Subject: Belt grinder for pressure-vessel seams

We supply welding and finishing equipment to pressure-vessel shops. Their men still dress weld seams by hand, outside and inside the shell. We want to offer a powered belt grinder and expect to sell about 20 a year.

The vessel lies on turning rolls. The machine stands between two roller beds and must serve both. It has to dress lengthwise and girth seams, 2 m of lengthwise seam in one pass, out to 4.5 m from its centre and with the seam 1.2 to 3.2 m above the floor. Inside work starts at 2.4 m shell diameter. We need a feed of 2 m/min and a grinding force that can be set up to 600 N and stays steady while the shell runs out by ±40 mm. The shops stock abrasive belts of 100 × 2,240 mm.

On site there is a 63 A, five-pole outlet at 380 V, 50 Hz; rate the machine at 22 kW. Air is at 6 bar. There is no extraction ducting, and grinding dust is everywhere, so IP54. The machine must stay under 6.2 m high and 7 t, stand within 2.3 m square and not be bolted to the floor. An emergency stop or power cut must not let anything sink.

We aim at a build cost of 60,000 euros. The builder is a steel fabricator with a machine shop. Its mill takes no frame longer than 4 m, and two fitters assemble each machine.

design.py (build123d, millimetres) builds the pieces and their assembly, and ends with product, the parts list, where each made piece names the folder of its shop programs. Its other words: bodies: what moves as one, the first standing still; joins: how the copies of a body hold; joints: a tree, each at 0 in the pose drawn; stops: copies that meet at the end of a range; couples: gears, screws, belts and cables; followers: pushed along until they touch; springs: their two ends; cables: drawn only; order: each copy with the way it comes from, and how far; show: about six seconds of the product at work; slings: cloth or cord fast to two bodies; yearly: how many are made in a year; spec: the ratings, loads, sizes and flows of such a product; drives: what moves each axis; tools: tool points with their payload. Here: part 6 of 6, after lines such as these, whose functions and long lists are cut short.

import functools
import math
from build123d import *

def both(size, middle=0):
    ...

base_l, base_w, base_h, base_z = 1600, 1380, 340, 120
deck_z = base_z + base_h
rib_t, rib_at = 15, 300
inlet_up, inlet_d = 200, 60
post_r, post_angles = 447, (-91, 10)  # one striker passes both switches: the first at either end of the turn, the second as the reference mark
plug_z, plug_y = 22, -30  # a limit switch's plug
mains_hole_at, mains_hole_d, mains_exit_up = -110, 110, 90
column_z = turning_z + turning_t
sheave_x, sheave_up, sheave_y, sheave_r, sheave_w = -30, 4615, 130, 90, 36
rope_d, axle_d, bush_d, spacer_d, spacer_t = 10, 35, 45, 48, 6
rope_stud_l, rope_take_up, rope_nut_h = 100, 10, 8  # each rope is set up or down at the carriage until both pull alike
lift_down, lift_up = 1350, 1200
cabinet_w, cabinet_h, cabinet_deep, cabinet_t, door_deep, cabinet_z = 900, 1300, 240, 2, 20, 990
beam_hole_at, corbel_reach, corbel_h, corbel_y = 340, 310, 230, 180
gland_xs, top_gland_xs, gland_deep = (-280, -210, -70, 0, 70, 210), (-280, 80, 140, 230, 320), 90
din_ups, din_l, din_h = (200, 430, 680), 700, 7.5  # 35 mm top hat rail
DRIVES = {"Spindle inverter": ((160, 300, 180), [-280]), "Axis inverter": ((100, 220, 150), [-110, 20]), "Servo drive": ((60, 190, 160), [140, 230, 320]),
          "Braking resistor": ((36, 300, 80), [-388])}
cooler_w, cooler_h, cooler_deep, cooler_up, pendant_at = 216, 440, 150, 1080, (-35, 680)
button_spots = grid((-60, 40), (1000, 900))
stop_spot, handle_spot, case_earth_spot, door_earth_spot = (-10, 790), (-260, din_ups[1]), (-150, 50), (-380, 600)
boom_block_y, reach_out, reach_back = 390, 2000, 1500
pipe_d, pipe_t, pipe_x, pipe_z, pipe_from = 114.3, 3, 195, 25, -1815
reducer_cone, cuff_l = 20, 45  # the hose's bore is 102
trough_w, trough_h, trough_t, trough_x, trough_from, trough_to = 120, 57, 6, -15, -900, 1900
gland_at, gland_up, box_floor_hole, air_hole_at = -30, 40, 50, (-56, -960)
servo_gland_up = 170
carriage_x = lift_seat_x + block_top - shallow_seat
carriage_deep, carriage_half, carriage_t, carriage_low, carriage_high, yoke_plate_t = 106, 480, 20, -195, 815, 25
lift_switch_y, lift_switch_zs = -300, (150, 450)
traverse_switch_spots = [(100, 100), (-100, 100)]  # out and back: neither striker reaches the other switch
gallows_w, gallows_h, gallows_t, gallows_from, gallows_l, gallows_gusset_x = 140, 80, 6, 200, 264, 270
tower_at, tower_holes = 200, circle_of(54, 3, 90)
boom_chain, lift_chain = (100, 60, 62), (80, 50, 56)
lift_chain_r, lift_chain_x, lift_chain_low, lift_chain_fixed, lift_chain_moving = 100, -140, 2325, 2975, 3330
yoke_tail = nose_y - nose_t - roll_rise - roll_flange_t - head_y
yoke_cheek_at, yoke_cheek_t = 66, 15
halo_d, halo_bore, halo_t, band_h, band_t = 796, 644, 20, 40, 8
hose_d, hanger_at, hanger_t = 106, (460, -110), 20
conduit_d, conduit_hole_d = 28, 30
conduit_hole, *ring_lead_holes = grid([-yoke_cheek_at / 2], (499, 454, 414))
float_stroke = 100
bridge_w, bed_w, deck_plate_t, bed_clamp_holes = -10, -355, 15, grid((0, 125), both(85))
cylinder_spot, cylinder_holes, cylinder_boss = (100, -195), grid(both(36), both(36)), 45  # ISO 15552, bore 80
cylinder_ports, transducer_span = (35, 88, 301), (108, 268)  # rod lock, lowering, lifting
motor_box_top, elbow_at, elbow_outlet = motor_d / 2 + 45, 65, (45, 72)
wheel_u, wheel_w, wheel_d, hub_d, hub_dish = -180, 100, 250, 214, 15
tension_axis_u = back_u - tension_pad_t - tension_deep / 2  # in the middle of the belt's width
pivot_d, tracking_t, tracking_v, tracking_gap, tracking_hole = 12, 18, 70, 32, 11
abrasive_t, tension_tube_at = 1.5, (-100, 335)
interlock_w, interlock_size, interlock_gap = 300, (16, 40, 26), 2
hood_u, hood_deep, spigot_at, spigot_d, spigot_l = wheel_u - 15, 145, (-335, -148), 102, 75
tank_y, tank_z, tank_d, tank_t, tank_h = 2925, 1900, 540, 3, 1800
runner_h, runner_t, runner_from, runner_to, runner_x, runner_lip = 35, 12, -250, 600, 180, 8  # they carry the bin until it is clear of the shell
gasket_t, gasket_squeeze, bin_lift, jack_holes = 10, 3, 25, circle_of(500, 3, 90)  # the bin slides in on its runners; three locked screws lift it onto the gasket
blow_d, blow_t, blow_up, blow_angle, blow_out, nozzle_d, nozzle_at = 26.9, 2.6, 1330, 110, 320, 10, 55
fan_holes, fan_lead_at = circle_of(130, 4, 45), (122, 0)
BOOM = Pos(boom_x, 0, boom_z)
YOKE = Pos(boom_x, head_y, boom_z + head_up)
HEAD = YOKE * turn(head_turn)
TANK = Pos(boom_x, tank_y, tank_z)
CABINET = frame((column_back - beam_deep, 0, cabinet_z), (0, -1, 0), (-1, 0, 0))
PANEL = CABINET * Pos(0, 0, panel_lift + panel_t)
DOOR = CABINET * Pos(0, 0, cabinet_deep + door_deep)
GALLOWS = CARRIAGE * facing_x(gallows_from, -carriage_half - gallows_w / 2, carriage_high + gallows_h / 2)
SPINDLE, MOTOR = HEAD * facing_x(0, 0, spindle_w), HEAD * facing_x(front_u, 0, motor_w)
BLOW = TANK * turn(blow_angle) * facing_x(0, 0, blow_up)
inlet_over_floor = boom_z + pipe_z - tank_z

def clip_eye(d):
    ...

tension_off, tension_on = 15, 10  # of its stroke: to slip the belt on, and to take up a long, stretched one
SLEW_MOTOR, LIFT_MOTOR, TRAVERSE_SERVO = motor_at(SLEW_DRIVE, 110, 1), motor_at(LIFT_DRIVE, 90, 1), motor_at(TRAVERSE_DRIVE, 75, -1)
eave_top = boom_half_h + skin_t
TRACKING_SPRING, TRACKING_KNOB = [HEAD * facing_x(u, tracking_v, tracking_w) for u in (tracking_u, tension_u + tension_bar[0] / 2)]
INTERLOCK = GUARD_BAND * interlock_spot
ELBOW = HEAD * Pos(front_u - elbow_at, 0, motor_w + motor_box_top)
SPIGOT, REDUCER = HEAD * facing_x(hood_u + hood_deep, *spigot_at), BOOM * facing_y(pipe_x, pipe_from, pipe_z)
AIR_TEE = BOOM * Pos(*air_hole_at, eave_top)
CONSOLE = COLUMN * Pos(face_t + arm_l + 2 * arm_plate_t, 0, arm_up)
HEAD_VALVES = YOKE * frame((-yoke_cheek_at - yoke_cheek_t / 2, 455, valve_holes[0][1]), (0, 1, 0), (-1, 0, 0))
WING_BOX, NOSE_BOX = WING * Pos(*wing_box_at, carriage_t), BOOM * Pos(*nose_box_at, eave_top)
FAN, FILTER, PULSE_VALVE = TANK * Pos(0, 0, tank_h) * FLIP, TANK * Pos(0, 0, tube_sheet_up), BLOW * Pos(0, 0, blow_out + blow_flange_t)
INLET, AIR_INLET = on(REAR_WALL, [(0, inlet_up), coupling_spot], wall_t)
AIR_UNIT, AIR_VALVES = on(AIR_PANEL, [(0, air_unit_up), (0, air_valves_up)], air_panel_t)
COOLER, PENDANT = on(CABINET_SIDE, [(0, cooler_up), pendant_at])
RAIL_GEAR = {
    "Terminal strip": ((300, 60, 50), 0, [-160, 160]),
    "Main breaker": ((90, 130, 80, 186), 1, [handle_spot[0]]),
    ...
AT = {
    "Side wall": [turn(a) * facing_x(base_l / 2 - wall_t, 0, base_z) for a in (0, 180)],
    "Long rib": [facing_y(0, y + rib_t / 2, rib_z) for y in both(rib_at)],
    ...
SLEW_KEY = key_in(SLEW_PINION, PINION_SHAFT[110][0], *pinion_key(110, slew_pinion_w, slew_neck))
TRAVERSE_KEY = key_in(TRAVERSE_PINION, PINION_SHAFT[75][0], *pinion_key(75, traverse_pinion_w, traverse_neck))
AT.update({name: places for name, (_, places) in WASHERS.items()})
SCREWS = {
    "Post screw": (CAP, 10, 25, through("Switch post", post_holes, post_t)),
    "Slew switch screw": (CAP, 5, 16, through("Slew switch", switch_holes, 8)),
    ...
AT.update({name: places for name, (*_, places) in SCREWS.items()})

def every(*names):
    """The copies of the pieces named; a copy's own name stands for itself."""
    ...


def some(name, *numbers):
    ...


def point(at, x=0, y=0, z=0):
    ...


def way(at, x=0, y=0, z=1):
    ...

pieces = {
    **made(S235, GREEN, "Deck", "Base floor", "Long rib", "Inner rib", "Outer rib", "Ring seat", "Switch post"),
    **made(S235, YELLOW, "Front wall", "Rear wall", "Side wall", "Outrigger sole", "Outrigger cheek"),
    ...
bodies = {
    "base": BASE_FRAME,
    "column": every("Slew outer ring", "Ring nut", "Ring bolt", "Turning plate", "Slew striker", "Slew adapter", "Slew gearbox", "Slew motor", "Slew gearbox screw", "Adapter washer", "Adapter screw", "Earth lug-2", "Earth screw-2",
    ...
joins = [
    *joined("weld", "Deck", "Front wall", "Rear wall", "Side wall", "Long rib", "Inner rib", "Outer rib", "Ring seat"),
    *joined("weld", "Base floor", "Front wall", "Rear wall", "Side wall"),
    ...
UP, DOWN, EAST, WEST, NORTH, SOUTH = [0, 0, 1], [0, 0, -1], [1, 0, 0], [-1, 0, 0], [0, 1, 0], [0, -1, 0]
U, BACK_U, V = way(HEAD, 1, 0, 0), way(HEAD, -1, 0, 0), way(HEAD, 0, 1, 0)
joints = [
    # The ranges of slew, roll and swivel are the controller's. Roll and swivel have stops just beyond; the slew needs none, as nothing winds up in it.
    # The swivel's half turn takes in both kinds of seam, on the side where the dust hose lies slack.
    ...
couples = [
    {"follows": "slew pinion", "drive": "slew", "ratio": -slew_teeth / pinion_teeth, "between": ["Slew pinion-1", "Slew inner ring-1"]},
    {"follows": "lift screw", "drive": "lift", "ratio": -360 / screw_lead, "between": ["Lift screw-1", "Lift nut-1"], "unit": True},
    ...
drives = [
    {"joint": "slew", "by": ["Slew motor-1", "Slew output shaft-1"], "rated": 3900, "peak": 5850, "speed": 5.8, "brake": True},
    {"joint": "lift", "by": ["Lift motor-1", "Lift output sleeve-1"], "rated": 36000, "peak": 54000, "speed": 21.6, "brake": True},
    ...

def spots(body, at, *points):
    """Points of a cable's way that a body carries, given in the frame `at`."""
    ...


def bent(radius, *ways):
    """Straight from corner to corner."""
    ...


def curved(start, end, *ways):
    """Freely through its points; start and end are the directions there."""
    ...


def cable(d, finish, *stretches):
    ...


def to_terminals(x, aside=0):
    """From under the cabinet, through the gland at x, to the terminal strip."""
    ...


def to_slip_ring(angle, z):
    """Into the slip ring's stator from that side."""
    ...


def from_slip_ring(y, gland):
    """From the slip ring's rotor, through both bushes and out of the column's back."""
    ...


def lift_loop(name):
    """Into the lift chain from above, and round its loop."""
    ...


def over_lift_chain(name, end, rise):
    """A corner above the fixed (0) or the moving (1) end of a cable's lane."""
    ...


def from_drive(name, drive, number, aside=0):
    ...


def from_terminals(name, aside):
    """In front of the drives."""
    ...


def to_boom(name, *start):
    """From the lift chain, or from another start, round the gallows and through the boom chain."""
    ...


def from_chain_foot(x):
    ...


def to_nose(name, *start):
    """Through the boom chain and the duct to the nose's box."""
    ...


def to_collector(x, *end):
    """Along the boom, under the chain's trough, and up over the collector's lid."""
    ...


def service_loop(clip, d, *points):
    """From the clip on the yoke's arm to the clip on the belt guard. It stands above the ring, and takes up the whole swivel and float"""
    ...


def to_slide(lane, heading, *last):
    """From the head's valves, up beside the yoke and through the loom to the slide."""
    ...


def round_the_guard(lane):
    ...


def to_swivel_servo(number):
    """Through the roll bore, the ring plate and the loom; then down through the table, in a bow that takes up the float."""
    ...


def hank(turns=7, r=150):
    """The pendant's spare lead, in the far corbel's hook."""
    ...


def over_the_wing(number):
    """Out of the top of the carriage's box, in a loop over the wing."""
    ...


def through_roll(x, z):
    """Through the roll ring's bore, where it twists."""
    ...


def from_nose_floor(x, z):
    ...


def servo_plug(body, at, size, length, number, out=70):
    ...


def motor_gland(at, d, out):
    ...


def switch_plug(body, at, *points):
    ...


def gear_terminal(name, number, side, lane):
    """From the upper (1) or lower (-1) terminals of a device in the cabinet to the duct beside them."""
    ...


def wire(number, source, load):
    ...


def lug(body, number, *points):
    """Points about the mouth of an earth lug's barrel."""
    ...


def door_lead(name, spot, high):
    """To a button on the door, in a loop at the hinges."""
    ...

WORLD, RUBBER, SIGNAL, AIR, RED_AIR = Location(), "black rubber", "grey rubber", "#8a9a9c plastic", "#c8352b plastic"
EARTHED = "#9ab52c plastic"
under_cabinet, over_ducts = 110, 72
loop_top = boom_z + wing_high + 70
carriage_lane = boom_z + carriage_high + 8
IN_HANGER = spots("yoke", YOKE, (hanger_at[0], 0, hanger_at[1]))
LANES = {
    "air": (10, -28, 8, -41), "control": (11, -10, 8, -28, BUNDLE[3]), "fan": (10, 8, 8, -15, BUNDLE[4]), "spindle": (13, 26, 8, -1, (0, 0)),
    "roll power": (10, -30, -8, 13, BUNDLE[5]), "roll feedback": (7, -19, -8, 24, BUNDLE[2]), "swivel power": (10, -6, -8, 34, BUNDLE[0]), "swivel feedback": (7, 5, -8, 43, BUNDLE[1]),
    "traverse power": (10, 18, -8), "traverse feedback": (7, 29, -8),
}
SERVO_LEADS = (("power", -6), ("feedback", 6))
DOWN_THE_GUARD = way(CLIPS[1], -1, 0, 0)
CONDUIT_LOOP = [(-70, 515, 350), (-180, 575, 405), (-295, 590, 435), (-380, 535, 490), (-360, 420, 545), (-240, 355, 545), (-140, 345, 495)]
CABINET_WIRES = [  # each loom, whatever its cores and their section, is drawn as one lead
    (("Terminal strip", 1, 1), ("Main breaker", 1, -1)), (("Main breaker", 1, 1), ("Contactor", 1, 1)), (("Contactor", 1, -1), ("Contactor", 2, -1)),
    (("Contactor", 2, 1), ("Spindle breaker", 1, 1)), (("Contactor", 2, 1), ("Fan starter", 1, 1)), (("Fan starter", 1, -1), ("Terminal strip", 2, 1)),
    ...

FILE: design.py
# Supply rails
#   380 V, three phases, 42 A: 63 A inlet > 5 x 10 mm2 > slip ring > 50 A main breaker, worked from the door > two contactors in series > breakers > drives.
#   Earth: the fifth core ends on the earth terminals; base, column, cabinet, door, carriage, boom and yoke each have a lead and a screw or stud, each motor its own core.
#   24 V 10 A, 9 A drawn: C6 breaker and power supply, ahead of the contactors > PLC, safety relay (and through it the brake board, 4.5 A), switches, valves, lamps, console, pendant.
#   Air, 0.6 MPa: rear coupling > slip ring > service unit > column valves > both chains > tee > pulse valve, and head valves > lifting, lowering, rod lock and belt tension.
# Loads, each with its driver and its cable
#   Slew motor 0.75 kW 2 A, brake, encoder:      C16, axis inverter 1, brake board 1; hybrid cable under the cabinet.
#   Lift motor 3 kW 6.5 A, brake, encoder:       C16, axis inverter 2, brake board 2; hybrid cable up the column.
#   Traverse servo 9 A peak, brake, encoder:     C16 for all three servo drives; drive 1, brake board 3; power and feedback leads through the lift chain.
#   Roll servo 7 A peak, brake, encoder:         servo drive 2, brake board 4; power and feedback leads through both chains, with plugs in the nose's box.
#   Swivel servo 7 A peak, brake, encoder:       servo drive 3, brake board 5; the same, and on through the roll bore and the loom.
#   Spindle motor 11 kW 21 A, thermistors:       C32, spindle inverter with braking resistor; 4 x 4 mm2 through both chains and the roll bore, then the black conduit.
#   Fan motor 4 kW 8 A:                          fan starter; 4 x 1.5 mm2 through both chains, then back along the boom.
#   Six limit switches:                          PLC inputs; 5 mm leads, through the slip ring or the control cable.
#   Float transducer:                            PLC input by the head's valves. The PLC sets the regulator for the force wanted and the slide's weight at that roll; the lift keeps the float in its middle.
#   Valves, pulse valve, signal tower:           PLC outputs; the control cable. Without air or current the rod lock holds the head, and a non-return valve the air under the idlers.
#   Stop buttons on door, pendant and console,   two channels of the safety relay; the site's fence has yet to join them. It sets the axes' brakes at once, and has the inverter brake the spindle's
#   and the belt guard's interlock:              3.5 kJ into the resistor in 1 s; after 1.5 s it drops the spindle's torque and both contactors (stop category 1).
#   Cooler 600 W:                                the C6 breaker, inside the cabinet.
cables = [
    cable(22, RUBBER, bent(70, spots("base", INLET, (0, 0, -45)), to_slip_ring(90, base_z + inlet_up))),
    cable(5, SIGNAL, bent(20, switch_plug("base", AT["Slew switch"][0], (0, 0), (0, 235)), to_slip_ring(post_angles[0], base_z + inlet_up))),
    cable(5, SIGNAL, bent(20, switch_plug("base", AT["Slew switch"][1], (0, 0), (0, 270)), spots("base", WORLD, (rib_at, 0, 285)), to_slip_ring(0, 285))),
    cable(22, RUBBER, bent(68, from_slip_ring(0, 0))), cable(7, SIGNAL, bent(24, from_slip_ring(25, -70))),
    *[wire(k, *ends) for k, ends in enumerate(CABINET_WIRES)],
    door_lead("Safety relay", stop_spot, 150), door_lead("PLC", button_spots[1], 140),
    *[cable(5, SIGNAL, bent(16, spots("door", DOOR, (x0 + 4, y0, -45), (x0 + 4, y0, -75), (x1 - 4, y1, -75), (x1 - 4, y1, -45))))
      for (x0, y0), (x1, y1) in ((button_spots[a], button_spots[b]) for a, b in ((1, 0), (0, 2), (2, 3)))],
    cable(8, SIGNAL, bent(28, spots("column", PANEL, *gear_terminal("Control breaker", 1, -1, 15)[:1], (300, 396, 101), (400, 396, 101), (400, cooler_up - 100, 101)),
                          spots("column", COOLER, (0, -100, 0)))),
    # Earth leads
    cable(6, EARTHED, bent(20, spots("base", INLET, (-22, 0, -45)), spots("base", WORLD, (22, 265, base_z + inlet_up)), lug("base", 0, (0, 0, 40), (0, 0, 0)))),
    cable(6, EARTHED, bent(20, lug("column", 1, (0, 0, 0), (0, 0, 31)), to_terminals(-70, -9))),
    cable(6, EARTHED, bent(20, spots("column", CABINET, (*case_earth_spot, 14), (*case_earth_spot, 45), (case_earth_spot[0], din_ups[0] - 30, 45)))),
    cable(6, EARTHED, bent(40, spots("column", CABINET, (-290, din_ups[0], 78), (-290, din_ups[0], 150), (-410, din_ups[0], 150)),  # the door's runs up beside the hinges, and twists as it opens
                           spots("door", CABINET, (-410, door_earth_spot[1] - 80, 150), (*door_earth_spot, 150), (*door_earth_spot, cabinet_deep + 4)))),
    cable(6, EARTHED, bent(18, spots("carriage", WING_BOX, (25, -15, gland_up), (120, -15, gland_up)), lug("carriage", 2, (0, 0, 26), (0, 0, 0)))),
    cable(6, EARTHED, bent(18, spots("boom", NOSE_BOX, (gland_at + 8, 15, gland_up), (gland_at + 8, 100, gland_up)), lug("boom", 3, (0, 0, 26), (0, 0, 0)))),
    cable(6, EARTHED, bent(18, from_nose_floor(0, 18), through_roll(0, -18)[:2], lug("yoke", 4, (0, 49, 22), (0, 0, 22), (0, 0, 0)))),

    # Motors, switches and controls
    cable(8, RUBBER, curved(DOWN, NORTH, spots("column", PENDANT, (0, -165, 28), (0, 30 - pendant_at[1], 28)), spots("column", WORLD, (-470, -400, 950), (-480, -corbel_y, 956))), hank(),
          bent(30, spots("column", CABINET, (70, -50, gland_deep)), to_terminals(70)[1:])),  # 8 m: it reaches the seam
    cable(12, RUBBER, bent(36, motor_gland(SLEW_MOTOR, 156, 37), spots("column", WORLD, (404, 350, 830), (-200, 288, 820)), to_terminals(-280, -8))),
    cable(10, SIGNAL, bent(35, spots("column", CONSOLE, (0, 160, 0), (-110, 160, 0), (-230, 270, 10)), to_terminals(-280, 8))),
    cable(14, RUBBER, bent(48, motor_gland(LIFT_MOTOR, 196, 55), spots("column", WORLD, (-155, 212, cabinet_z - under_cabinet)), to_terminals(-210))),
    cable(6, SIGNAL, bent(20, spots("column", AIR_VALVES, (-60, 42, 36), (-60, 110, 36)), to_terminals(210))),
    cable(13, RUBBER, from_drive("spindle", "Spindle inverter", 1), to_nose("spindle")),
    cable(10, RUBBER, from_terminals("fan", -7), to_nose("fan")),
    cable(11, RUBBER, from_terminals("control", 7), bent(35, over_lift_chain("control", 1, 0), over_lift_chain("control", 1, 100), spots("carriage", WING_BOX, (gland_at, -90, gland_up), (gland_at, -15, gland_up)))),
    cable(11, RUBBER, to_nose("control", spots("carriage", WING_BOX, (25, 0, gland_up), (125, 0, gland_up)))),
    *[cable(LANES[f"{axis} {lead}"][0], RUBBER, from_drive(f"{axis} {lead}", "Servo drive", number, aside), to_nose(f"{axis} {lead}")) for axis, number in (("roll", 2), ("swivel", 3)) for lead, aside in SERVO_LEADS],
    *[cable(LANES[f"traverse {lead}"][0], RUBBER, from_drive(f"traverse {lead}", "Servo drive", 1, aside),
            bent(32, over_lift_chain(f"traverse {lead}", 1, 0), over_lift_chain(f"traverse {lead}", 1, 100), spots("carriage", WING_BOX, (-94 - 12 * k, -90, 15)),
                 spots("carriage", WORLD, (-104 - 12 * k, -495, loop_top - 30 + 10 * k), (150 + 12 * k, -410, loop_top - 30 + 10 * k), (150 + 12 * k, -330, carriage_lane), (150 + 12 * k, 435, carriage_lane),
                       (-150 + 20 * k, 435, carriage_lane)), servo_plug("carriage", TRAVERSE_SERVO, 110, 240, k, 90 - 20 * k))) for k, (lead, aside) in enumerate(SERVO_LEADS)],
    *[cable(5, RUBBER, bent(18, over_the_wing(k), spots("carriage", WORLD, (carriage_x - plug_z, lift_switch_y - 50 + 50 * k, loop_top + 10 * k)),
                            switch_plug("carriage", AT["Lift switch"][k], *[(-50, 120), (0, 40)][2 * k:], (0, 0)))) for k in (0, 1)],
    *[cable(5, SIGNAL, bent(18, over_the_wing(2 + k), spots("carriage", WORLD, (190 + 10 * k, -410, loop_top + 30), (190 + 10 * k, -330, carriage_lane), (190 + 10 * k, y - 50, carriage_lane),
                                                            (carriage_x + carriage_deep + plug_z, y - 50, carriage_lane)),
                            switch_plug("carriage", AT["Traverse switch"][k], (-50, 35), (0, 35), (0, 0)))) for k, (y, _) in enumerate(traverse_switch_spots)],
    cable(5, RUBBER, bent(18, over_the_wing(4), spots("carriage", GALLOWS, (0, 0, -60), (0, 0, tower_at), (0, gallows_h / 2, tower_at)))),
    *[cable(d, RUBBER, bent(3 * d, spots("boom", NOSE_BOX, (25, -6, servo_gland_up + 12 * k - 6), (130 + 22 * k, -6, servo_gland_up + 12 * k - 6)),
                            servo_plug("boom", AT["Head servo"][0], 80, 170, k, 56 - 22 * k))) for k, d in enumerate((10, 7))],
    cable(10, SIGNAL, bent(40, spots("boom", NOSE_BOX, (gland_at + 4, 15, gland_up - 10), (gland_at + 4, 120, gland_up - 10), (-20, 260, 6)),
                           to_collector(-20, (*fan_lead_at, tank_h + 52), (*fan_lead_at, tank_h - 40)))),
    cable(5, SIGNAL, bent(30, spots("boom", NOSE_BOX, (gland_at - 8, 15, gland_up - 5), (gland_at - 8, 120, gland_up - 5), (-35, 260, 6)),
                          to_collector(-35), spots("boom", PULSE_VALVE, (0, tank_h + 52 - blow_up, 85), (0, 75, 85)))),
    *[cable(d, RUBBER, to_swivel_servo(k)) for k, d in enumerate((10, 7))],
    cable(6, RUBBER, bent(20, from_nose_floor(-12, 10), through_roll(-12, 10), spots("yoke", YOKE, (-25, 470, -295)), spots("yoke", HEAD_VALVES, (-15, 125, 36), (-15, 42, 36)))),
    cable(5, RUBBER, to_slide(4, U, *round_the_guard(4), (10, 60, 350), (10, -120, 340), (5, cylinder_spot[1], 290), (cylinder_spot[0] - 56, cylinder_spot[1], 260))),
    cable(5, RUBBER, to_slide(5, BACK_U, (-95, 275, 350), *[tuple((HEAD.inverse() * INTERLOCK * Pos(x, 0, z)).position) for x, z in ((45, 125), (12, 60), (8, interlock_gap + interlock_size[2]))])),
    # The counterweight's ropes
    *[cable(rope_d, "steel", bent(sheave_r, spots("carriage", at, (0, 0, rope_stud_l)), spots("column", Pos(sheave_x, at.position.Y, column_z + sheave_up + sheave_r), (sheave_r, 0, 0), (-sheave_r, 0, 0)),
                                  spots("counterweight", end, (0, 0, 90)))) for at, end in zip(AT["Carriage rope socket"], AT["Weight rope socket"])],
    # The spindle motor's cable twists in the roll bore with the others. From the ring plate on it runs in the conduit
    cable(13, RUBBER, bent(46, spots("boom", NOSE_BOX, (0, -15, 25), (0, -15, 18 - eave_top)),
                           spots("yoke", YOKE, (0, yoke_tail + 45, -52), (0, yoke_tail + 8, -52), (*conduit_hole, -52), (*conduit_hole, 0)))),
    cable(conduit_d, RUBBER, bent(0, spots("yoke", YOKE, (*conduit_hole, -halo_t), (*conduit_hole, 30))), service_loop("Conduit clip", conduit_d, *CONDUIT_LOOP),
          curved(DOWN_THE_GUARD, way(HEAD, 0, -1, 0), spots("slide", AT["Conduit clip"][1], (0, *clip_eye(conduit_d))),
                 spots("slide", HEAD, (-155, 260, 350), (-120, 250, 155), (-40, 235, 120), (40, 225, 170), (65, 210, 325), (70, 165, 375)), spots("slide", ELBOW, (0, *elbow_outlet)))),
    cable(13, RUBBER, bent(40, spots("slide", ELBOW, (0, *elbow_outlet), (0, 0, elbow_outlet[1]), (0, 0, -15)))),  # its cable, on into the terminal box
    # Air
    cable(10, AIR, bent(32, spots("base", AIR_INLET, (0, 0, -35), (0, 0, -120)), spots("base", WORLD, (-40, 420, base_z + inlet_up)), to_slip_ring(112, base_z + inlet_up))),
    cable(10, AIR, bent(32, from_slip_ring(-35, 0)[:3], spots("column", WORLD, (-265, -35, column_z + mains_exit_up), (-265, -241, column_z + mains_exit_up)), spots("column", AIR_UNIT, (-158, 0, 31), (-68, 0, 31)))),
    # Two service tubes with self-sealing ends, for a blow gun and an air tool, hang loose from the service unit and go round with it.
    *[cable(12, RED_AIR, curved(UP, EAST, spots("column", WORLD, (x, -base_w / 2 - 30, low), (x, -base_w / 2 - 30, deck_z - 20), (-270 + 70 * k, -620, deck_z + 30),
                                                (-280 + 20 * k, -400, 600), (-245 + 15 * k, -290, 830)), spots("column", AIR_UNIT, (-68, 14 - 28 * k, 50))))
      for k, (x, low) in enumerate(((-280, 150), (-130, 230)))],
    cable(10, AIR, bent(32, spots("column", AIR_UNIT, (54, 0, 62), (54, 0, 115)), spots("column", AIR_VALVES, (54, 0, 115), (54, 0, 52)))),
    cable(10, AIR, bent(32, spots("column", AIR_VALVES, (-87, 0, 10), (-130, 0, 10), (-130, 100, 10), (-100, 220, -2), (-100, 2000, -2)), spots("column", WORLD, (-190, -208, 2800), (-190, -208, lift_chain_fixed + 220)),
                        over_lift_chain("air", 0, 220), over_lift_chain("air", 0, 0)), lift_loop("air"), to_boom("air"),
          bent(35, from_chain_foot(LANES["air"][3])[:1], spots("boom", AIR_TEE, (0, 0, trough_h + boom_chain[1] / 2), (0, 0, 40)))),
    cable(10, AIR, bent(35, spots("boom", AIR_TEE, (0, 0, -26), (0, 0, -8 - eave_top)), through_roll(-12, -8), spots("yoke", YOKE, (-12, 435, -310)), spots("yoke", HEAD_VALVES, (-20, 140, 10), (-20, 36, 10)))),
    cable(8, AIR, bent(30, spots("boom", AIR_TEE, (0, 28, 22), (0, 80, 22)), to_collector(air_hole_at[0]), spots("boom", PULSE_VALVE, (50, tank_h + 52 - blow_up, 85), (50, -70, 85)))),
    # To the belt's tension cylinder, and to the float cylinder's three ports: rod lock, lowering and lifting
    cable(6, AIR, to_slide(3, V, *round_the_guard(3), (22, 60, 362), (45, -75, 362), (5, *tension_tube_at), (-28, *tension_tube_at), (-95, *tension_tube_at), (tension_axis_u, -60, tension_tube_at[1]))),
    *[cable(6, AIR, to_slide(k, V, *round_the_guard(k), (20 + 8 * k, 60, 345), (20 + 8 * k, -200, 365), *[(60 + 12 * k, -290, 300), (75 + 10 * k, -310, w + 50)][2 * (k == 2):],
                             (cylinder_spot[0], cylinder_spot[1] - 105, w + 12), (cylinder_spot[0], cylinder_spot[1] - 62, w)))
      for k, w in enumerate(bridge_w + deck_plate_t + port for port in cylinder_ports)],
    # The corrugated dust hose, 2.7 m: its loop before the hanger takes the whole swivel, and its sag behind it the whole roll
    cable(hose_d, "aluminium", curved(U, NORTH, spots("table", SPIGOT, (0, 0, spigot_l)), spots("table", YOKE, (205, -512, -250), (429, -565, -289), (558, -501, -276)), spots("yoke", YOKE, (604, -350, -233)), IN_HANGER),
          curved(NORTH, NORTH, IN_HANGER, spots("yoke", YOKE, (420, 181, -155)), spots("boom", YOKE, (362, 315, -259), (324, 449, -344), (291, 601, -361), (261, 751, -287), (242, 871, -159), (217, 998, -40)),
                 spots("boom", REDUCER, (0, 0, reducer_cone + cuff_l)))),
]


# ---------------------------------------------------------------- Order of assembly
def put(source, travel, *names):
    """One step: copies that don't touch each other, or the parts of one bought unit."""
    return [{"put": [copy for name in names for copy in ([name] if name[0] == "@" else every(name))], "from": source, "travel": travel}]


def each(source, travel, *names):
    return [step for copy in every(*names) for step in put(source, travel, copy)]


def first(*names):
    return [{"put": every(*names)}]


def led(moves, *names):
    """moves: (direction, distance), from its place outward."""
    return [{"put": put(UP, 0, *names)[0]["put"], "path": [[round(v * far, 3) for v in heading] for heading, far in moves]}]


def axial(name, travel, *numbers, sign=1):
    """Each copy comes along its own axis; those that share a direction share a step."""
    ways = {}
    for number in numbers or range(1, len(AT[name]) + 1):
        ways.setdefault(tuple(way(AT[name][number - 1], 0, 0, sign)), []).append(f"{name}-{number}")
    return [step for source, names in ways.items() for step in put(list(source), travel, *names)]


def drive_in(name, *numbers, deep=0):
    return axial(name, SCREWS[name][2] + deep + 5, *numbers)


def reached_in(name, aside):
    """Screws in a corner: each comes from the side first; aside gives that direction from its place."""
    return [step for k, at in enumerate(AT[name]) for step in led([(way(at), SCREWS[name][2] + 15), (aside(at), 400)], f"{name}-{k + 1}")]


def group(name, *steps):
    return [{"group": name, "steps": chained(*steps)}]


def chained(*steps):
    return [step for part in steps for step in part]


def wound(*names):
    """Endless belts, laid over their slackened wheels; "wound" stands for that"""
    return [{"put": [copy], "in_place": "wound"} for copy in every(*names)]


def outward(at):
    return [round(v, 4) for v in Vector(at.position.X, at.position.Y).normalized()]


def past_the_cheeks(at):
    x, _, z = at.position - BOOM.position
    return [math.copysign(0.7, x), 0, math.copysign(0.7, z)] if abs(x) > yoke_cheek_at else [0, 0, math.copysign(1, z)]


def pinion_on(pinion, number):
    source = way(AT["Small end washer"][number - 1])
    return put(source, 60, pinion) + end_cap("Small", number)


def clipped(number):
    return axial("Loom clip", 20, number) + axial("Conduit clip", 20, number) + drive_in("Clip screw", number)


def idler_on(name, number):
    """Its bearings are pressed in on the bench; then it slides onto its axle."""
    bearings = [put(source, 25, f"Idler bearing inner-{k}", f"Idler bearing outer-{k}") for source, k in ((U, 2 * number), (BACK_U, 2 * number - 1))]
    return group(name, first(f"Idler-{number}"), *bearings) + put(BACK_U, 110, f"@{name}")


def pinion_drive(axis, motor, plate, bearing, source, travel):
    """Built on the bench: the bearing's housing and the plate on the gearbox, then the pinion's shaft through them all."""
    name = axis.lower()
    return group(f"{name} drive", first(f"{axis} gearbox", motor, f"{axis} output shaft"),
                 group(f"{name} housing", first(f"{axis} housing"), put(source, 35, f"{bearing} inner", f"{bearing} outer")), put(source, 15, f"@{name} housing"),
                 put(source, travel, plate), drive_in(f"{axis} gearbox screw"),
                 group(f"{name} shaft", first(f"{axis} pinion"), put(way(SLEW_KEY if axis == "Slew" else TRAVERSE_KEY), 15, f"{axis} key")), put(source, 300, f"@{name} shaft"),
                 end_cap("Large" if axis == "Slew" else "Small", 1))


def earthed(number):
    return axial("Earth lug", 15, number) + drive_in("Earth screw", number)


def end_cap(size, *numbers):
    return axial(f"{size} end washer", 15, *numbers) + drive_in(f"{size} end screw", *numbers)


base_steps = chained(
    first("Levelling foot"), put(UP, 150, "Foot nut"),
    group("base frame", first("Deck"), put(DOWN, 320, "Long rib"), put(DOWN, 320, "Inner rib", "Outer rib"), put(EAST, 40, "Side wall-1"), put(WEST, 40, "Side wall-2"),
          put(SOUTH, 40, "Front wall"), put(NORTH, 40, "Rear wall"), put(DOWN, 40, "Base floor"), put(DOWN, 40, "Outrigger sole"), put(UP, 340, "Outrigger cheek"), put(UP, 50, "Ring seat"), earthed(1)),
    put(UP, 120, "@base frame"), put(UP, 100, "Foot lock nut"), put(NORTH, 55, "Air coupling", "Supply inlet"), drive_in("Inlet screw"),
    axial("Grommet", 15, 1, 2), put(UP, 30, "Switch post"), drive_in("Post screw"), axial("Slew switch", 20), drive_in("Slew switch screw"),
    put(UP, 120, "Slew inner ring", "Slew outer ring"), drive_in("Seat screw", deep=17))

column_steps = chained(
    group("column", first("Column back"), put(SOUTH, 30, "Column side-1"), put(NORTH, 30, "Column side-2"), put(EAST, 30, "Column face"), put(DOWN, 50, "Turning plate"),
          put(WEST, 220, "Column gusset"), put(EAST, 180, "Rail bar", "Head shelf", "Foot shelf", "Buffer pad"), put(EAST, 180, "Shelf gusset", "Lifting lug", "Lift shoulder"),
          put(SOUTH, 90, "Lift striker", "Air panel", "Chain bracket"), put(WEST, 320, "Cabinet beam", "Cabinet corbel"), axial("Slew striker", 20),
          axial("Cable bush", 25), put(DOWN, 20, "Slip ring rotor", "Slip ring stator"), drive_in("Slip ring screw")),
    put(UP, 330, "@column"), drive_in("Tether screw", deep=150), put(UP, 20, "Service plug"), reached_in("Ring bolt", outward), *[led([(DOWN, 25), (outward(at), 45)], f"Ring nut-{k + 1}") for k, at in enumerate(AT["Ring nut"])],
    pinion_drive("Slew", "Slew motor", "Slew adapter", "Slew pinion bearing", DOWN, 100),
    led([(UP, 130), (EAST, 400)], "@slew drive"), led([(UP, 130), ([0.4, 0, 0.9], 300)], "Adapter washer"), reached_in("Adapter screw", lambda at: [0.4, 0, 0.9]),
    put(EAST, 50, "Lift rail"), drive_in("Lift rail screw", deep=17),
    led([(UP, 2200), (EAST, 100)], *some("Lift block", 1, 3)), led([(UP, 1400), (EAST, 100)], *some("Lift block", 2, 4)),
    group("counterweight", first("Counterweight"), put(DOWN, 30, "Weight shoe-1"), put(UP, 30, "Weight shoe-2"), axial("Shoe washer", 10), drive_in("Shoe screw"), axial("Weight rope socket", 60)),
    put(UP, 3400, "@counterweight"),
    *[group(f"sheave {k}", first(f"Sheave-{k}"), put(SOUTH, 45, f"Sheave bush-{k}")) + put(UP, 200, f"@sheave {k}") for k in (1, 2)],
    put(UP, 100, "Middle spacer", "Outer spacer"), put(SOUTH, 420, "Sheave axle"), end_cap("Large", 2, 6),
    put(EAST, 200, "Lift screw", "Lift nut", "Safety nut"), put(UP, 260, "Thrust housing"), put(UP, 230, "Thrust bearing cup", "Thrust bearing cone"), put(UP, 210, "Screw lock nut"),
    put(UP, 150, "Lift gearbox", "Lift motor", "Lift output sleeve"), drive_in("Thrust screw"), end_cap("Large", 7),
    put(DOWN, 60, "Steady bearing", "Steady bearing inner"), axial("Steady washer", 30), drive_in("Steady screw"),
    axial("Lower buffer", 25), axial("Upper buffer", 25), put(SOUTH, 20, "Air service unit", "Air valves"), drive_in("Air screw"), drive_in("Air valve screw"),
    group("console", first("Console arm"), put(WEST, 20, "Arm plate-1"), put(EAST, 20, "Arm plate-2"), put(EAST, 20, "Console", "Console screen"), drive_in("Console screw")),
    led([(EAST, 20), (UP, 60), (EAST, 400)], "@console"), reached_in("Arm screw", lambda at: [0.25, math.copysign(0.75, at.position.Y), 0.6]))

cabinet_steps = chained(
    earthed(2), put(WEST, 300, "Cabinet"), drive_in("Cabinet screw"), put(SOUTH, 20, "Cooler"), reached_in("Cooler screw", lambda at: [-0.8, 0.6, 0]),
    group("pendant", first("Pendant"), put(NORTH, 10, "Pendant magnet")), put(SOUTH, 20, "@pendant"),
    group("panel", first("Mounting panel"), put(EAST, 20, "Board stand-off"), put(WEST, 20, "Top hat rail", "Wire duct", *DRIVES), drive_in("Top hat screw", deep=60),
          drive_in("Drive screw"), put(WEST, 30, *RAIL_GEAR, "Brake board"), drive_in("Board screw")),
    put(WEST, 260, "@panel"), drive_in("Panel screw"),
    group("door", first("Cabinet door"), put(WEST, 55, "Push button", "Stop button", "Breaker handle")), led([(UP, 30), (WEST, 100)], "@door"))

carriage_steps = chained(
    group("carriage", first("Carriage back"), put(UP, 40, "Carriage top"), put(DOWN, 40, "Carriage bottom"), put(EAST, 40, "Carriage front"), put(NORTH, 40, "Carriage wall"),
          put(SOUTH, 40, "Carriage wing"), put(SOUTH, 40, "Chain gallows", "Chain cleat"), put(EAST, 60, "Gallows cap", "Gallows gusset", "Stop lug"),
          axial("Lift switch", 20), axial("Traverse switch", 20), drive_in("Carriage switch screw")),
    put(EAST, 400, "@carriage"), drive_in("Lift block screw", deep=90), drive_in("Nut screw"),
    *[group(f"rope end {k}", first(f"Carriage rope socket-{k}"), put(DOWN, 50, f"Rope lock nut-{k}")) + put(UP, 40, f"@rope end {k}") for k in (1, 2)],
    put(SOUTH, 20, "Carriage junction box"), drive_in("Wing box screw"), earthed(3), led([(DOWN, 15), (WEST, 260)], "Grommet-5"), put(UP, 20, "Tower foot", "Green lamp", "Amber lamp", "Red lamp"), drive_in("Tower screw"),
    put(SOUTH, 100, "Lift energy chain"), drive_in("Lift chain screw"))

boom_steps = chained(
    group("boom", first("Rail plate"), put(EAST, 30, "Boom bottom", "Boom top"), put(EAST, 300, "Diaphragm"), put(EAST, 80, "Boom web"), put(DOWN, 50, "Keel gusset"),
          put(EAST, 90, "Eave gusset", "Pipe ledge"), put(EAST, 90, "Pipe saddle"), put(EAST, 130, "Dust pipe"), put(NORTH, 30, "Tail plate"), put(SOUTH, 30, "Nose plate", "Pipe reducer"), put(SOUTH, 20, "Roll stop"),
          put(UP, 70, "Cable duct", "Chain trough"), put(WEST, 50, "Boom striker", "Boom shoulder"), put(WEST, 50, "Boom rail"), drive_in("Boom rail screw", deep=17), each(WEST, 50, "Rack"), drive_in("Rack screw"),
          put(NORTH, 3100, *some("Boom block", 1, 2)), put(NORTH, 2300, *some("Boom block", 3, 4)), put(WEST, 50, "End stop"), drive_in("Stop screw"), axial("Traverse buffer", 25)),
    put(EAST, 300, "@boom"), drive_in("Boom block screw", deep=90),
    pinion_drive("Traverse", "Traverse servo", "Adjuster plate", "Traverse bearing", EAST, 160),
    put(WEST, 220, "@traverse drive"), axial("Adjuster washer", 20), drive_in("Adjuster screw"), put(EAST, 200, "Boom energy chain"), drive_in("Boom chain screw"),
    put(UP, 20, "Head junction box"), drive_in("Nose box screw"), earthed(4), put(UP, 35, "Air tee"), axial("Hose cuff", 55, 2),
    group("collector", first("Collector shell"), put(UP, 560, "Tube sheet"), put(DOWN, 680, "Spark baffle"), put(DOWN, 30, "Bin seat"), put(UP, 1150, "Collector cradle", "Collector hoop-2"),
          put(DOWN, 30, "Collector hoop-1"), put(UP, 1800, "Collector upright"), put(SOUTH, 300, "Inlet stub"), put(SOUTH, 30, "Collector mount"), put(DOWN, 30, "Collector floor"),
          *[put(way(at, 1, 0, 0), 40, f"Collector lug-{k + 1}") for k, at in enumerate(AT["Collector lug"])], put(NORTH, 650, "Bin runner"), put(DOWN, 1300, "Tie rod"), put(UP, 560, "Tie rod nut"),
          put(way(BLOW), 560, "Blow tube"), put(way(BLOW), 20, "Blow flange"), put(UP, 400, "Fan deck"), led([(DOWN, 20), (NORTH, 600)], "Bin gasket")),
    put(NORTH, 50, "@collector"), drive_in("Tail bolt"), put(way(BLOW), 20, "Pulse valve"), drive_in("Pulse valve screw"),
    put(DOWN, 1280, "Filter cartridge"), put(DOWN, 40, "Filter washer"), put(DOWN, 40, "Filter wing nut"),
    group("bin", first("Bin floor"), put(UP, 20, "Bin shell"), put(UP, 20, "Bin rim"), put(NORTH, 20, "Bin handle")), led([(DOWN, bin_lift - runner_lip - 1), (NORTH, 620)], "@bin"),
    *[group(f"bin screw {k}", first(f"Bin screw-{k}"), put(UP, 100, f"Bin lock nut-{k}")) + put(DOWN, 100, f"@bin screw {k}") for k in (1, 2, 3)],
    group("fan", first("Fan motor", "Fan impeller"), put(UP, 20, "Collector lid"), drive_in("Fan screw")), put(UP, 450, "@fan"), drive_in("Lid screw"),
    axial("Grommet", 15, 4))

head_steps = chained(
    led([(NORTH, 65), (EAST, 200)], "Head gearbox-1", "Head servo-1", "Head output shaft-1"), drive_in("Roll gearbox screw"), pinion_on("Head pinion-1", 2),
    put(SOUTH, 60, "Roll inner ring", "Roll outer ring"), drive_in("Roll ring screw", deep=11),
    group("yoke", first("Ring plate"), put(DOWN, 50, "Ring band"), put(DOWN, 50, "Lower cheek"), put(UP, 30, "Upper cheek", "Conduit arm"), put(NORTH, 30, "Roll flange"),
          put(EAST, 40, "Hose hanger")),
    put(SOUTH, 60, "@yoke"), reached_in("Yoke screw", past_the_cheeks), earthed(5), put(WEST, 20, "Head valves"), drive_in("Head valve screw"),
    axial("Grommet", 15, 6, 7), clipped(1),
    put(EAST, 430, "Roll guard"), drive_in("Roll guard screw"),
    put(DOWN, 250, "Swivel inner ring", "Swivel outer ring"), drive_in("Swivel ring screw"),
    group("table", first("Swivel table"), put(DOWN, 70, "Head gearbox-2", "Head servo-2", "Head output shaft-2"), drive_in("Swivel gearbox screw"), pinion_on("Head pinion-2", 3),
          put(DOWN, 30, "Ball bush"), drive_in("Bush screw"), axial("Grommet", 15, 8, 9)),
    put(DOWN, 250, "@table"), drive_in("Table screw"),
    group("bridge", first("Slide bridge"), put(UP, 90, "Float cylinder", "Float piston"), drive_in("Cylinder screw"), drive_in("Jack screw"), put(UP, 60, "Jack lock nut")),
    put(UP, 100, "@bridge"), drive_in("Piston screw"),
    group("bed", first("Guide rod"), put(DOWN, 55, "Rod post"), put(DOWN, 20, "Slide bed"), drive_in("Rod screw", 3, 4), put(UP, 330, "Bellows")),
    put(DOWN, 350, "@bed"), drive_in("Rod screw", 1, 2), put(UP, 420, "Front plate"), drive_in("Front screw"),
    led([(BACK_U, 90), (UP, 200)], "Spindle motor", "Spindle motor shaft"), axial("Motor washer", 20), drive_in("Motor screw"), put(UP, 20, "Conduit elbow"),
    led([(BACK_U, 236), (UP, 420)], "Back plate"), drive_in("Back screw"),
    group("cartridge", first("Spindle"), put(BACK_U, 200, "Wheel bearing inner-2", "Wheel bearing outer-2"), put(BACK_U, 180, "Wheel bearing inner-1", "Wheel bearing outer-1"),
          put(U, 340, "Spindle housing"), put(U, 110, "Pulley bearing inner", "Pulley bearing outer"),
          put(U, 60, "Pulley cap"), drive_in("Pulley cap screw"), put(BACK_U, 160, "Wheel cap"), drive_in("Wheel cap screw")),
    put(BACK_U, 260, "@cartridge"), drive_in("Housing screw"),
    put(BACK_U, 160, "Wheel sleeve"), put(U, 90, "Pulley sleeve"), put(V, 15, "Wheel key", "Pulley key"), put(U, 80, "Spindle pulley", "Motor pulley"),
    group("wheel", first("Wheel hub"), put(BACK_U, 110, "Wheel tyre")), put(BACK_U, 110, "@wheel"), end_cap("Large", 3, 4, 5), wound("V-belt"),
    axial("Grommet", 15, 3), put(BACK_U, 20, "Tension pad"), put(BACK_U, 20, "Tension cylinder", "Tension rods"), drive_in("Tension screw", deep=7),
    put(UP, 100, "Tracking plate"), drive_in("Tension shoe screw"),
    group("tensioner", first("Tension bar"), put(BACK_U, 20, "Idler axle"), drive_in("Axle screw"),
          idler_on("near idler", 1), idler_on("far idler", 2), end_cap("Small", 4, 5), put(UP, 20, "Tension shoe"), drive_in("Bar screw")),
    put(UP, 150, "@tensioner"), put(UP, 30, "Pivot screw"), put(UP, 100, "Tracking spring"), put(U, 110, "Tracking knob"), wound("Abrasive belt"),
    group("guard", first("Guard band"), put(BACK_U, 20, "Cover tab"), put(U, 20, *some("Guard tab", 1, 2, 3, 4)), axial("Clip nut", 20),
          put(V, 20, "Guard interlock"), drive_in("Interlock screw")),
    put(BACK_U, 240, "@guard"), drive_in("Guard screw"), clipped(2), put(BACK_U, 20, "Guard cover"), axial("Cover knob", 20),
    group("belt guard", first("Belt guard cover"), put(U, 20, "Shaft cap"), each(BACK_U, 20, "Belt guard band"), put(BACK_U, 20, *some("Guard tab", 5, 6, 7, 8))),
    led([(U, 85), (UP, 420)], "@belt guard"), drive_in("Belt guard screw"),     group("skirt", first("Skirt plate"), put(V, 15, "Strip brush"), drive_in("Skirt screw")),
    put(BACK_U, 20, "Spark shield", "@skirt"), drive_in("Shield screw"),
    group("hood", first("Hood wrap"), put(BACK_U, 20, "Hood far side"), put(U, 20, "Hood near side"), put(UP, 20, "Hood roof"), put(U, 20, "Hood spigot"), put(U, 55, "Hose cuff-1")),
    put(DOWN, 330, "@hood"), drive_in("Hood screw"))

order = chained(base_steps, column_steps, cabinet_steps, carriage_steps, boom_steps, head_steps)

product = {
    "name": "Column and boom grinding manipulator",
    "yearly": 20,
    "pieces": pieces,
    "bodies": bodies,
    "joins": joins,
    "joints": joints,
    "couples": couples,
    "followers": [{"joint": "tracking", "between": ["Tension bar-1", "Tracking knob-1"], "toward": -1}],
    "springs": [{"copy": "Tracking spring-1", "from": ["tensioner", point(TRACKING_SPRING)], "to": ["idler bar", point(TRACKING_SPRING, 0, 0, tracking_gap)]}],
    "drives": drives,
    "stops": [
        {"joint": "lift", "at": -lift_down, "between": ["Carriage bottom-1", "Lower buffer-1"]},
        {"joint": "lift", "at": lift_up, "between": ["Carriage top-1", "Upper buffer-1"]},
        {"joint": "traverse", "at": -reach_back, "between": ["Stop lug-1", "Traverse buffer-1"]},
        {"joint": "traverse", "at": reach_out, "between": ["Stop lug-2", "Traverse buffer-2"]},
        *[{"joint": "float", "at": at, "between": ["Float cylinder-1", "Float piston-1"]} for at in both(float_stroke / 2)],
        *[{"joint": "tension", "at": at, "between": ["Tension cylinder-1", "Tension rods-1"]} for at in (-tension_off, tension_on)],
    ],
    # Chains and bellows follow their two ends, and never come taut
    "slings": [["Lift energy chain-1", "column", "carriage"], ["Boom energy chain-1", "carriage", "boom"], ["Bellows-1", "table", "slide"], ["Bellows-2", "table", "slide"]],
    "tools": [{"on": "Wheel hub-1", "at": point(SPINDLE, 0, 0, wheel_u + wheel_w / 2), "payload_kg": 60}],  # 600 N on the work, through the wheel's centre
    "cables": cables,
    "order": order,
    "show": [
        {"move": {"slew": 25, "lift": -700, "swivel": 22}, "seconds": 1.5},
        {"move": {"float": -40, "spindle": -720, "fan": 720}, "seconds": 0.7},
        {"move": {"traverse": 1900, "spindle": -2880, "fan": 2880}, "seconds": 2, "steady": True},
        {"move": {"float": 40, "roll": 35, "swivel": -68, "spindle": -3600}, "seconds": 1},
        {"move": {"slew": 0, "lift": 0, "traverse": 0, "roll": 0, "swivel": 0, "float": 0}, "seconds": 1.5},
    ],
    "spec": {
        "grams": 6000000,
        "volts": 380, "watts": 22000, "ip": 54,  # the cabinet's and the motors' rating
        "flows": [{"of": "air", "bar": 0.03, "in": point(BOOM, pipe_x, pipe_from + 20, pipe_z), "out": point(TANK, pipe_x + 15, 0, inlet_over_floor), "bore": 100}],
    },
}
